**Background**

We make 1U uninterruptible power supplies (UPS) for 19-inch racks. A UPS this deep cannot hang from the front posts alone. Each one needs a pair of depth-adjustable rack rails, which one installer fits before sliding the UPS in from the front. We need 20,000 kits (pairs) a year.

**Goals**

- Carry a 22 kg UPS, its weight spread along the rails, at every depth. No permanent set at 1.5 times that load.
- The loaded rails stay within their own rack unit.
- Fit racks with 610 to 914 mm between the facing sides of the front and rear posts.
- Depth is set by hand with less than 30 N. A rail does not come apart under a 100 N pull.
- One person fits a rail with a cross-head screwdriver, holding nothing behind the posts. The front end stays on its post while that person works at the rear.
- A pair weighs at most 1.5 kg without screws, and packs no longer than 600 mm.

**Constraints**

- Rack to EIA-310 / IEC 60297: unit 44.45 mm high, three holes at 15.875 mm pitch, hole columns 465.1 mm apart. Holes are 9.5 mm square or 7.1 mm round, in posts 2 to 3 mm thick.
- Screws are our stock M5 countersunk screws with cone washers.
- The UPS is 432 mm wide. Each side has a T-shaped cleat at the unit's middle height: a stem 20 mm high, and a foot 36 mm high and 2 mm thick that starts 4 mm off the case. The foot's ends taper by 2 mm.
- The UPS's ears, at the front posts, hold it endwise and take side loads.
- Dry indoor use. The rails are earthed through the rack, with no separate lead.
- We are a sheet-metal and electronics firm with laser cutting, punching, press brakes, stamping presses, welding and assembly. Outside suppliers do toolmaking, roll forming, machining, moulding, plating, painting and catalogue hardware.

# The design

**Sixteen and a half millimetres beside the case**

The width settles most of this design. The hole columns are 465.1 mm apart and the case is 432 mm wide, so each side has 16.55 mm from the hole centres to the case. Into that go half a nut, the rail and the cleat's foot.

The longest rack sets the load case. At 22 kg each rail carries 108 N spread over 914 mm. At the 1.5 times proof load it carries 162 N, and the bending moment is 162 × 914 / 8 = 18.5 N m. I rate the pair at 25 kg to keep something in hand.

A one-piece rail for each depth would be stiffest, but at 914 mm it doesn't fit a 600 mm pack. So each rail is two overlapping members. One way is to slot them and clamp them with screws. The rack makes the clamp pointless: once both ends are screwed to the posts, the posts hold the length. A screw head would also stand in the cleat's path, where there is no width for it.

I choose two lipped channels, one sliding inside the other, open towards the UPS. The cleat's foot runs behind the lips. The mouth is 30 mm high, so each lip covers about 3 mm of the 36 mm foot.

The outer channel's web starts 7 mm from the hole centres, which clears a nut body of 8.7 mm diameter. The channel is 9 mm wide, so its lips end at 16 mm, 0.55 mm from the case. The case can therefore sway 0.55 mm either way, and the 2 mm foot needs a track 3.1 mm wide.

The outer channel is 1.52 mm steel. With 0.15 mm of play a side, the inner one is 5.66 mm wide outside. In the same sheet its track would be 2.62 mm, too narrow. In 1.21 mm sheet it is 3.24 mm, and the legs keep 2 mm of flat to run on. Using 2 mm sheet throughout would bring the pair to about 1.9 kg and all but close the track.

**The splice sags before the steel does**

The outer channel is 43 mm high, which leaves 0.73 mm above and below it in the unit. The inner one is 39.72 mm high, with 0.24 mm of play in all.

With channels of 557 and 530 mm, 173 mm still overlaps at 914 mm. The play lets the rail kink by 0.24 / 173 = 0.0014 rad near its middle, which lowers it 0.32 mm. With only 50 mm of overlap that would be 1.1 mm, outside the unit before any steel has bent. This is why the height play is closer than the side play, and why both heights are coined in the die.

Bending adds less. The second moments of area are about 22,700 mm⁴ for the outer channel and 11,900 mm⁴ for the inner. At 22 kg a rail made wholly of one or the other would sag 0.22 or 0.43 mm, so the real one sags about 0.33 mm. With the play's share that makes 0.65 mm. Channels 30 mm shorter would overlap by only 113 mm and sag 0.82 mm in all, out of the unit.

**Two ends of travel**

Shut, the full-height root of the rear flange meets the end of the outer channel, with 561 mm between the flange faces.

Drawn out, a tab on one inner lip meets a tooth on the matching outer lip at 916 mm, just past the deepest rack. The tab can't be there when the channels go together, because it would hit the tooth. So it leaves the die flat, passes behind the tooth with 0.15 mm to spare, and is then folded over the edge of the outer lip. The tooth stands 2.5 mm into the mouth and still clears the cleat's stem.

**Hanging and screwing the ends**

Each web runs on into a flange bent outward, away from the UPS. The front flange lies behind the front post and the rear flange in front of the rear post.

The installer can't hold nuts there. Cage nuts would not suit round holes, and a thread tapped in 1.21 mm sheet has only one and a half turns. I buy M5 self-clinching nuts: two in the front flange, at the outer holes of the unit, and three in the rear. They go in from the side away from the post, so the screw pulls them against the flange. The unit's height leaves 5.6 mm from the end nuts to the flange's edge, so the clinching anvil has to back that edge.

The front post's free middle hole takes a hook. A notch 11 mm high frees the metal for it: the hook unrolls to about 9.9 mm and the notch is 9.8 mm deep. Its head is 5.2 mm high, with a rounded nose, and passes a 7.1 mm round hole. The neck is 3 mm high and leaves 4.5 mm for the post. In a square hole the rail drops 3.25 mm, and a barb then stands in front of the post. To start a screw, the installer raises the rail about 1 mm. The screws and cone washers then lift it off the hook.

**Two dies for four channels**

Apart from tooth and tab, both channels are symmetric about their middle height, and those two still meet when the whole rail is turned over. So the right rail is the left one turned over, and each channel is made 40,000 times a year.

On a press brake the outer channel takes six bends and the inner five, or 440,000 strokes a year. Roll forming suits the section but not the flange at its end. I use a progressive die for each, in DC01 steel. The dies ask for:

- one section from end to end behind the flange;
- inside radii of half the sheet thickness on legs and lips, and 1.2 mm on flange and hook, which bend along the grain;
- 1.6 mm relief slots between legs and flange;
- rounded lip ends, which also lead the inner channel in.

Both channels are then zinc plated. Paint would insulate the joint to the rack.

Assembly runs in this order: press the nuts into the plated flanges, slide each inner channel into the rear end of an outer one, fold the tab over a shim that keeps it 0.9 mm off the lip, run the rail through its travel, shut it and pack two, with an instruction sheet and a label for the UPS.

**What holds, and what I still owe**

- **Load:** to be tested. At 1.5 times 22 kg the inner channel, the weaker one, sees 18.5 N m / 600 mm³ = 31 MPa against a yield of about 210. Gathered at mid-length, the load would double that to 62 MPa. The contacts in the splice need a proof load.
- **Staying in the unit:** open. With the weight spread evenly and the ends free to turn, the sag is 0.32 + 0.33 = 0.65 mm at 22 kg and 0.32 + 0.38 = 0.70 mm at 25 kg, against the 0.73 mm available. But the inner channel's floor stands 1.21 mm above the outer one's, so the cleat can bear mostly near mid-length. A load gathered there bends the rail 1.6 times as far, which makes 0.85 mm in all, out of the unit. The rail's height must come down before release: 42.4 mm would leave 1.03 mm and still take the foot. Screwed flanges resist turning, which should lower the sag. If the test still fails, 20 mm more on each channel cuts the play's share to 0.26 mm, but takes the pair to about 1.49 kg and the pack to 589 mm.
- **Depth:** met, 561 to 916 mm.
- **Sliding force:** to be tested. The inner channel's weight alone gives about 1 N of friction; bow or twist will add to it.
- **100 N pull:** met on paper. Tab and tooth touch over about 1 mm², so they bear about 100 MPa, and the softest DC01 yields at about 140.
- **One-person fitting:** the captive nuts meet their part. In a square hole the hook meets its part only where the space below is free. With a like rail directly below, the rail can drop just 1.45 mm and the barb does not catch in a square hole, so that case is missed. Fitting from the top down avoids it, but not when a UPS is added above one already in the rack. There the installer must hold the rail by the hook's nose and drive a front screw before going to the rear, and the instruction sheet must say so. The miss stays open until the hook has a catch that holds after a 1.45 mm drop. Only 5 mm of nose stands out of a 3 mm post, so that grip is to be tested with the screwdriver beside it. In a round hole above a like rail the barb may catch by only a few tenths of a millimetre, so that is to be tested.
- **Mass and pack:** met at nominal thickness, 1.43 kg and 569 mm including the hook. Sheet 5% thicker would reach the 1.5 kg limit, so the coil order must cap it.
- **Earthing:** bare zinc against the posts; resistance to be tested.

There are other weak spots. The front end uses all three holes of the unit, so the UPS's ears must clear the hook and share a rail screw. That has to be agreed with the UPS's designer. A bare rail pushed sideways at mid-span begins to yield at about 50 N in the deepest rack, so the ears really must take the side loads. Nothing in the track catches the UPS once its ears are free, so whoever draws it out can drop 22 kg. So each kit holds a label for the UPS's front: "Two people to draw out, one at each side. Bear the full weight before the unit leaves its rails." Its place there is also to be agreed with the UPS's designer. A label stops no fall, so a catch on rail or cleat, which the model lacks, has yet to be worked out. A knock can bend the hook, so the packing must shield it.

design.py (build123d, millimetres) builds the pieces and their assembly, and ends with product, the parts list, where each made piece names the folder of its shop programs. Its other words: bodies: what moves as one, the first standing still; joins: how the copies of a body hold; joints: a tree, each at 0 in the pose drawn; stops: copies that meet at the end of a range; order: each copy with the way it comes from, and how far; show: about six seconds of the product at work; stands: false if it is held, hung or bolted down; mounted: what a wall, door or bench holds; set: formed after fitting; carries: the load of its use; yearly: how many are made in a year; spec: the ratings, loads, sizes and flows of such a product; tools: tool points with their payload.

FILE: design.py
"""1U telescopic rail kit for a rack UPS: two like rails, the right one turned over."""
from math import pi

from build123d import *


# Sheet
OUTER_T = 1.52                      # 16 gauge
INNER_T = 1.21                      # 18 gauge, which leaves a flat running face on the narrow legs
BEND_RATIO = 0.5                    # inside radius of legs and lips, in sheet thicknesses
END_BEND_R = 1.2                    # inside flange and hook, which are bent along the grain
PUNCH_R = 0.4                       # in the corners of notch, barbs and stop, to spare the punch

# Rack
HOLE_PITCH = 15.875                 # EIA-310, within one unit
HEIGHT = 43                         # inside 1U, 44.45
DEPTH = 735
DEPTH_MAX = 914                     # deepest rack, 36 in
DEPTH_STOP = DEPTH_MAX + 2          # room for the rack's tolerance; it leaves 171 of overlap
RAIL_SPACING = 134
RATED_KG = 25                       # for the pair; side loads go into the front posts by the UPS's own ears

# Channels; x counts from the nut column toward the other rail, y from the flange's face
SIDE_PLAY = 0.15                    # a side, between the channels
HEIGHT_PLAY = 0.12                  # a side; close, since the splice sags by it, and both heights are coined
OUTER_LENGTH = 557                  # with the inner one's, sets the overlap, and so the splice's sag
OUTER_WIDTH = 9
OUTER_WEB_X = 7                     # the back of the web
INNER_LENGTH = 530
INNER_WIDTH = OUTER_WIDTH - 2 * (OUTER_T + SIDE_PLAY)
INNER_HEIGHT = HEIGHT - 2 * (OUTER_T + HEIGHT_PLAY)
INNER_WEB_X = OUTER_WEB_X + OUTER_T + SIDE_PLAY
LIP_OPENING = 30                    # in either channel; a lip is 2.5 sheets long at least, to be wiped
OUTER_LIP_R = 3                     # at the ends of the lips, as a lead-in
INNER_LIP_R = 2.5
LEG_START = 5.5                     # the legs begin behind the flange's bend
RELIEF_WIDTH = 1.6                  # no punch is thinner than the sheet
RELIEF_DEPTH = 3.2                  # from the outside of the leg

# Flanges
FLANGE_EDGE_X = -7.5
FLANGE_CORNER_R = 3
# One unit leaves less than the usual 7.1 from the end nuts to the edge: the clinching anvil has a nest that backs it.
# The screws draw the nuts against the flange, so the clinch has only to keep them from turning.
FRONT_NUTS_Z = (-HOLE_PITCH, HOLE_PITCH)
REAR_NUTS_Z = (-HOLE_PITCH, 0, HOLE_PITCH)
NOTCH_HEIGHT = 11
NOTCH_ROOT_X = 2.3                  # where the hook's bend starts

# Hook, for the middle hole of the unit (EIA-310: 9.5 square or 7.1 round). It takes the rail's own weight
# while a hand holds the rear end; the screws and their cone washers lift the rail off it, to its height.
HOOK_X = NOTCH_ROOT_X - END_BEND_R - OUTER_T
HOOK_REACH = 8
NECK_LENGTH = 4.5
NECK_HEIGHT = 3
HEAD_HEIGHT = 5.2
NOSE_R = 2

# Pull-out stop: a tab on one inner lip, folded over the edge of the outer lip once the channels are together,
# meets a tooth near that lip's rear end. Both stay out of the groove in which the UPS's cleat runs
STOP_LENGTH = 8                     # of tooth and tab
TOOTH_HEIGHT = 2.5
TOOTH_Y = OUTER_LENGTH - 12         # its front face
TAB_Y = DEPTH_STOP - TOOTH_Y        # its rear face, from the rear flange
TAB_ROOT = 0.3                      # from the lip's edge to the fold
TAB_R = BEND_RATIO * INNER_T
TAB_TIP = OUTER_T - TAB_R           # past the fold; it ends within the outer lip's face
TAB_BLANK = TAB_ROOT + pi / 2 * (TAB_R + INNER_T / 2) + TAB_TIP

# Self-clinching nut M5 x 0.8, pressed in from the side away from the post; its undercut and serrations are left off
THREAD_D = 5
SHANK_D, SHANK_LENGTH = 6.4, 0.9
NUT_D, NUT_HEIGHT = 8.7, 2

# Shut, the full-height root of the rear flange meets the end of the outer channel
DEPTH_MIN = OUTER_LENGTH + LEG_START - RELIEF_WIDTH
OVERLAP = OUTER_LENGTH + INNER_LENGTH - DEPTH


def flanged_channel(t, web_x, width, height, length, lip_r, nuts_z):
    """A lipped channel along y, of sheet t, whose web runs on into a pierced flange at y = 0."""
    with BuildPart() as channel:
        # Web, legs and lips
        with BuildSketch(Plane.XZ.offset(-length)):
            with Locations((web_x + width / 2, 0)):
                RectangleRounded(width, height, BEND_RATIO * t + t)
                RectangleRounded(width - 2 * t, height - 2 * t, BEND_RATIO * t, mode=Mode.SUBTRACT)
            with Locations((web_x + width, 0)):
                Rectangle(width, LIP_OPENING, mode=Mode.SUBTRACT)
        extrude(amount=length - LEG_START)
        lip_corners = channel.edges().filter_by(Axis.X).filter_by(lambda e: abs(abs(e.center().Z) - LIP_OPENING / 2) < 0.01)
        fillet(lip_corners, lip_r)

        # Flange, bent away from the open side
        with BuildSketch() as plan:
            Polygon((FLANGE_EDGE_X, 0), (web_x + t, 0), (web_x + t, LEG_START), (web_x, LEG_START),
                    (web_x, t), (FLANGE_EDGE_X, t), align=None)
            fillet(plan.vertices().sort_by_distance((web_x + t, 0))[0], END_BEND_R + t)
            fillet(plan.vertices().sort_by_distance((web_x, t))[0], END_BEND_R)
        extrude(amount=HEIGHT / 2, both=True)
        fillet(channel.edges().filter_by(Axis.Y).group_by(Axis.X)[0], FLANGE_CORNER_R)

        # Reliefs between the flange's root and the legs
        with BuildSketch(Plane.YZ.offset(web_x)):
            with Locations((LEG_START - RELIEF_WIDTH / 2, 0)), GridLocations(0, height, 1, 2):
                SlotOverall(2 * RELIEF_DEPTH, RELIEF_WIDTH, rotation=90)
        extrude(amount=t, mode=Mode.SUBTRACT)

        # Holes for the nuts
        with BuildSketch(Plane.XZ):
            with Locations(*[(0, z) for z in nuts_z]):
                Circle(SHANK_D / 2)
        extrude(amount=-t, mode=Mode.SUBTRACT)
    return channel.part


def make_outer_channel():
    with BuildPart() as outer:
        add(flanged_channel(OUTER_T, OUTER_WEB_X, OUTER_WIDTH, HEIGHT, OUTER_LENGTH, OUTER_LIP_R, FRONT_NUTS_Z))

        # Notch, which leaves two rounded lobes
        with BuildSketch(Plane.XZ):
            with Locations((FLANGE_EDGE_X, 0)):
                RectangleRounded(2 * (NOTCH_ROOT_X - FLANGE_EDGE_X), NOTCH_HEIGHT, PUNCH_R)
        extrude(amount=-OUTER_T, mode=Mode.SUBTRACT)
        lobe_corners = outer.edges().filter_by(Axis.Y).group_by(Axis.X)[0].sort_by(Axis.Z)[1:-1]
        fillet(lobe_corners, FLANGE_CORNER_R)

        # Hook: a quarter bend out of the notch's root, a neck and a barbed head
        with BuildSketch(Plane.YZ.offset(NOTCH_ROOT_X)):
            Rectangle(OUTER_T, NECK_HEIGHT, align=(Align.MIN, Align.CENTER))
        revolve(axis=Axis((NOTCH_ROOT_X, -END_BEND_R, 0), (0, 0, 1)), revolution_arc=90)
        with BuildSketch(Plane.YZ.offset(HOOK_X)) as hook:
            with Locations((-HOOK_REACH, 0)):
                Rectangle(HOOK_REACH - NECK_LENGTH, HEAD_HEIGHT, align=(Align.MIN, Align.CENTER))
                Rectangle(HOOK_REACH - END_BEND_R, NECK_HEIGHT, align=(Align.MIN, Align.CENTER))
            fillet(hook.vertices().group_by(Axis.X)[1], PUNCH_R)
            fillet(hook.vertices().group_by(Axis.X)[0], NOSE_R)
        extrude(amount=OUTER_T)

        # Tooth of the stop, on the lower lip
        with BuildSketch(Plane.YZ.offset(OUTER_WEB_X + OUTER_WIDTH)):
            with Locations((TOOTH_Y + STOP_LENGTH / 2, -LIP_OPENING / 2)):
                RectangleRounded(STOP_LENGTH, 2 * TOOTH_HEIGHT, PUNCH_R)
        extrude(amount=-OUTER_T)
    return outer.part


def make_inner_channel(folded=True):
    lip_x, fold_z = INNER_WEB_X + INNER_WIDTH, LIP_OPENING / 2 - TAB_ROOT
    with BuildPart() as inner:
        add(flanged_channel(INNER_T, INNER_WEB_X, INNER_WIDTH, INNER_HEIGHT, INNER_LENGTH, INNER_LIP_R, REAR_NUTS_Z))

        # Tab of the stop, which leaves the die flat
        with BuildSketch(Plane.XY.offset(LIP_OPENING / 2)):
            with Locations((lip_x, TAB_Y)):
                Rectangle(INNER_T, STOP_LENGTH, align=(Align.MAX, Align.MIN))
        extrude(amount=-(TAB_ROOT if folded else TAB_BLANK))
        tip = inner.faces(Select.LAST).sort_by(Axis.Z)[0]
        if folded:
            revolve(tip, Axis((lip_x + TAB_R, 0, fold_z), (0, -1, 0)), 90)
            extrude(inner.faces(Select.LAST).sort_by(Axis.X)[-1], TAB_TIP)
            tip = inner.faces().sort_by(Axis.X)[-1]
        fillet(tip.edges().sort_by(SortBy.LENGTH)[:2], PUNCH_R)
    return inner.part


def make_clinch_nut():
    with BuildPart() as nut:
        Cylinder(NUT_D / 2, NUT_HEIGHT, align=(Align.CENTER, Align.CENTER, Align.MIN))
        Cylinder(SHANK_D / 2, SHANK_LENGTH, align=(Align.CENTER, Align.CENTER, Align.MAX))
        Hole(THREAD_D / 2)
    return nut.part


if __name__ == "__main__":
    outer, inner, nut = make_outer_channel(), make_inner_channel(), make_clinch_nut()
    left = Location((0, 0, HEIGHT / 2))
    right = Location((RAIL_SPACING, 0, HEIGHT / 2), (0, 180, 0))
    rear = Location((0, DEPTH, 0), (180, 0, 0))
    seats = [end * Location((0, t, z), (-90, 0, 0))
             for end, t, nuts_z in ((Location(), OUTER_T, FRONT_NUTS_Z), (rear, INNER_T, REAR_NUTS_Z)) for z in nuts_z]
    assembly = Compound(children=[
        left * outer,  # Outer channel-1
        right * outer,  # Outer channel-2
        left * rear * inner,  # Inner channel-1
        right * rear * inner,  # Inner channel-2
        *[rail * seat * nut for rail in (left, right) for seat in seats],  # Clinch nut
    ])

NUTS = {"Outer channel-1": ["Clinch nut-1", "Clinch nut-2"],
        "Inner channel-1": ["Clinch nut-3", "Clinch nut-4", "Clinch nut-5"],
        "Outer channel-2": ["Clinch nut-6", "Clinch nut-7"],
        "Inner channel-2": ["Clinch nut-8", "Clinch nut-9", "Clinch nut-10"]}
SIDES = {"left": 1, "right": 2}

product = {
    "name": "1U telescopic rail kit for a rack UPS",
    "yearly": 20000,
    "pieces": {
        "Outer channel": {"folder": "outer_channel", "material": "steel DC01", "finish": "zinc steel"},
        "Inner channel": {"folder": "inner_channel", "material": "steel DC01", "finish": "zinc steel", "set": True},
        "Clinch nut": {"bought": "CLINCH M5"},
    },
    # The two outer channels don't touch; only the rack makes them one frame
    "bodies": {"frame": ["Outer channel-1", "Outer channel-2"],
               **{f"{side} inner": [f"Inner channel-{n}", *NUTS[f"Inner channel-{n}"]] for side, n in SIDES.items()}},
    # The nuts are clinched: they hold by sheet that flows into their undercut, without interference
    "joins": [[nut, channel, "press"] for channel, nuts in NUTS.items() for nut in nuts],
    "joints": [{"name": f"{side} depth", "type": "slide", "on": "frame", "moves": f"{side} inner",
                "at": [x, OUTER_LENGTH, HEIGHT / 2], "axis": [0, 1, 0],
                "range": [DEPTH_MIN - DEPTH, DEPTH_STOP - DEPTH]}
               for side, x in (("left", INNER_WEB_X), ("right", RAIL_SPACING - INNER_WEB_X))],
    "stops": [{"joint": f"{side} depth", "at": depth - DEPTH, "between": [f"Inner channel-{n}", f"Outer channel-{n}"]}
              for side, n in SIDES.items() for depth in (DEPTH_MIN, DEPTH_STOP)],
    "order": [
        {"put": ["Outer channel-1", "Outer channel-2"]},
        {"put": NUTS["Outer channel-1"] + NUTS["Outer channel-2"], "from": [0, 1, 0], "travel": 10},
        *[step for side, n in SIDES.items() for step in (
            {"group": f"{side} inner", "steps": [
                {"put": [f"Inner channel-{n}"]},
                {"put": NUTS[f"Inner channel-{n}"], "from": [0, -1, 0], "travel": 10}]},
            {"put": [f"@{side} inner"], "from": [0, 1, 0], "travel": OVERLAP + 10})],
    ],
    "show": [{"move": {f"{side} depth": depth - DEPTH for side in SIDES}, "seconds": 2} for depth in (DEPTH_MIN, DEPTH_STOP, DEPTH)],
    "stands": False,
    # In use the inner channels are screwed to the rear posts too, which is what holds the depth;
    # the ten M5 screws and cone washers are left out
    "mounted": ["Outer channel-1", "Outer channel-2"],
    "carries": [{"on": list(NUTS), "newtons": 10 * RATED_KG}],
    "spec": {"mates": [["Outer channel-1", "rack 19 rail"], ["Inner channel-1", "rack 19 rail"]],
             # With its five screws out a rail is shortened, drawn back by the hook's reach and taken out inward
             "swap": {"pull": [0, 1, 0], "grip": "Outer channel-1", "tools": True},
             "rated_kg": RATED_KG, "size": [None, None, HEIGHT], "grams": 1435},
}
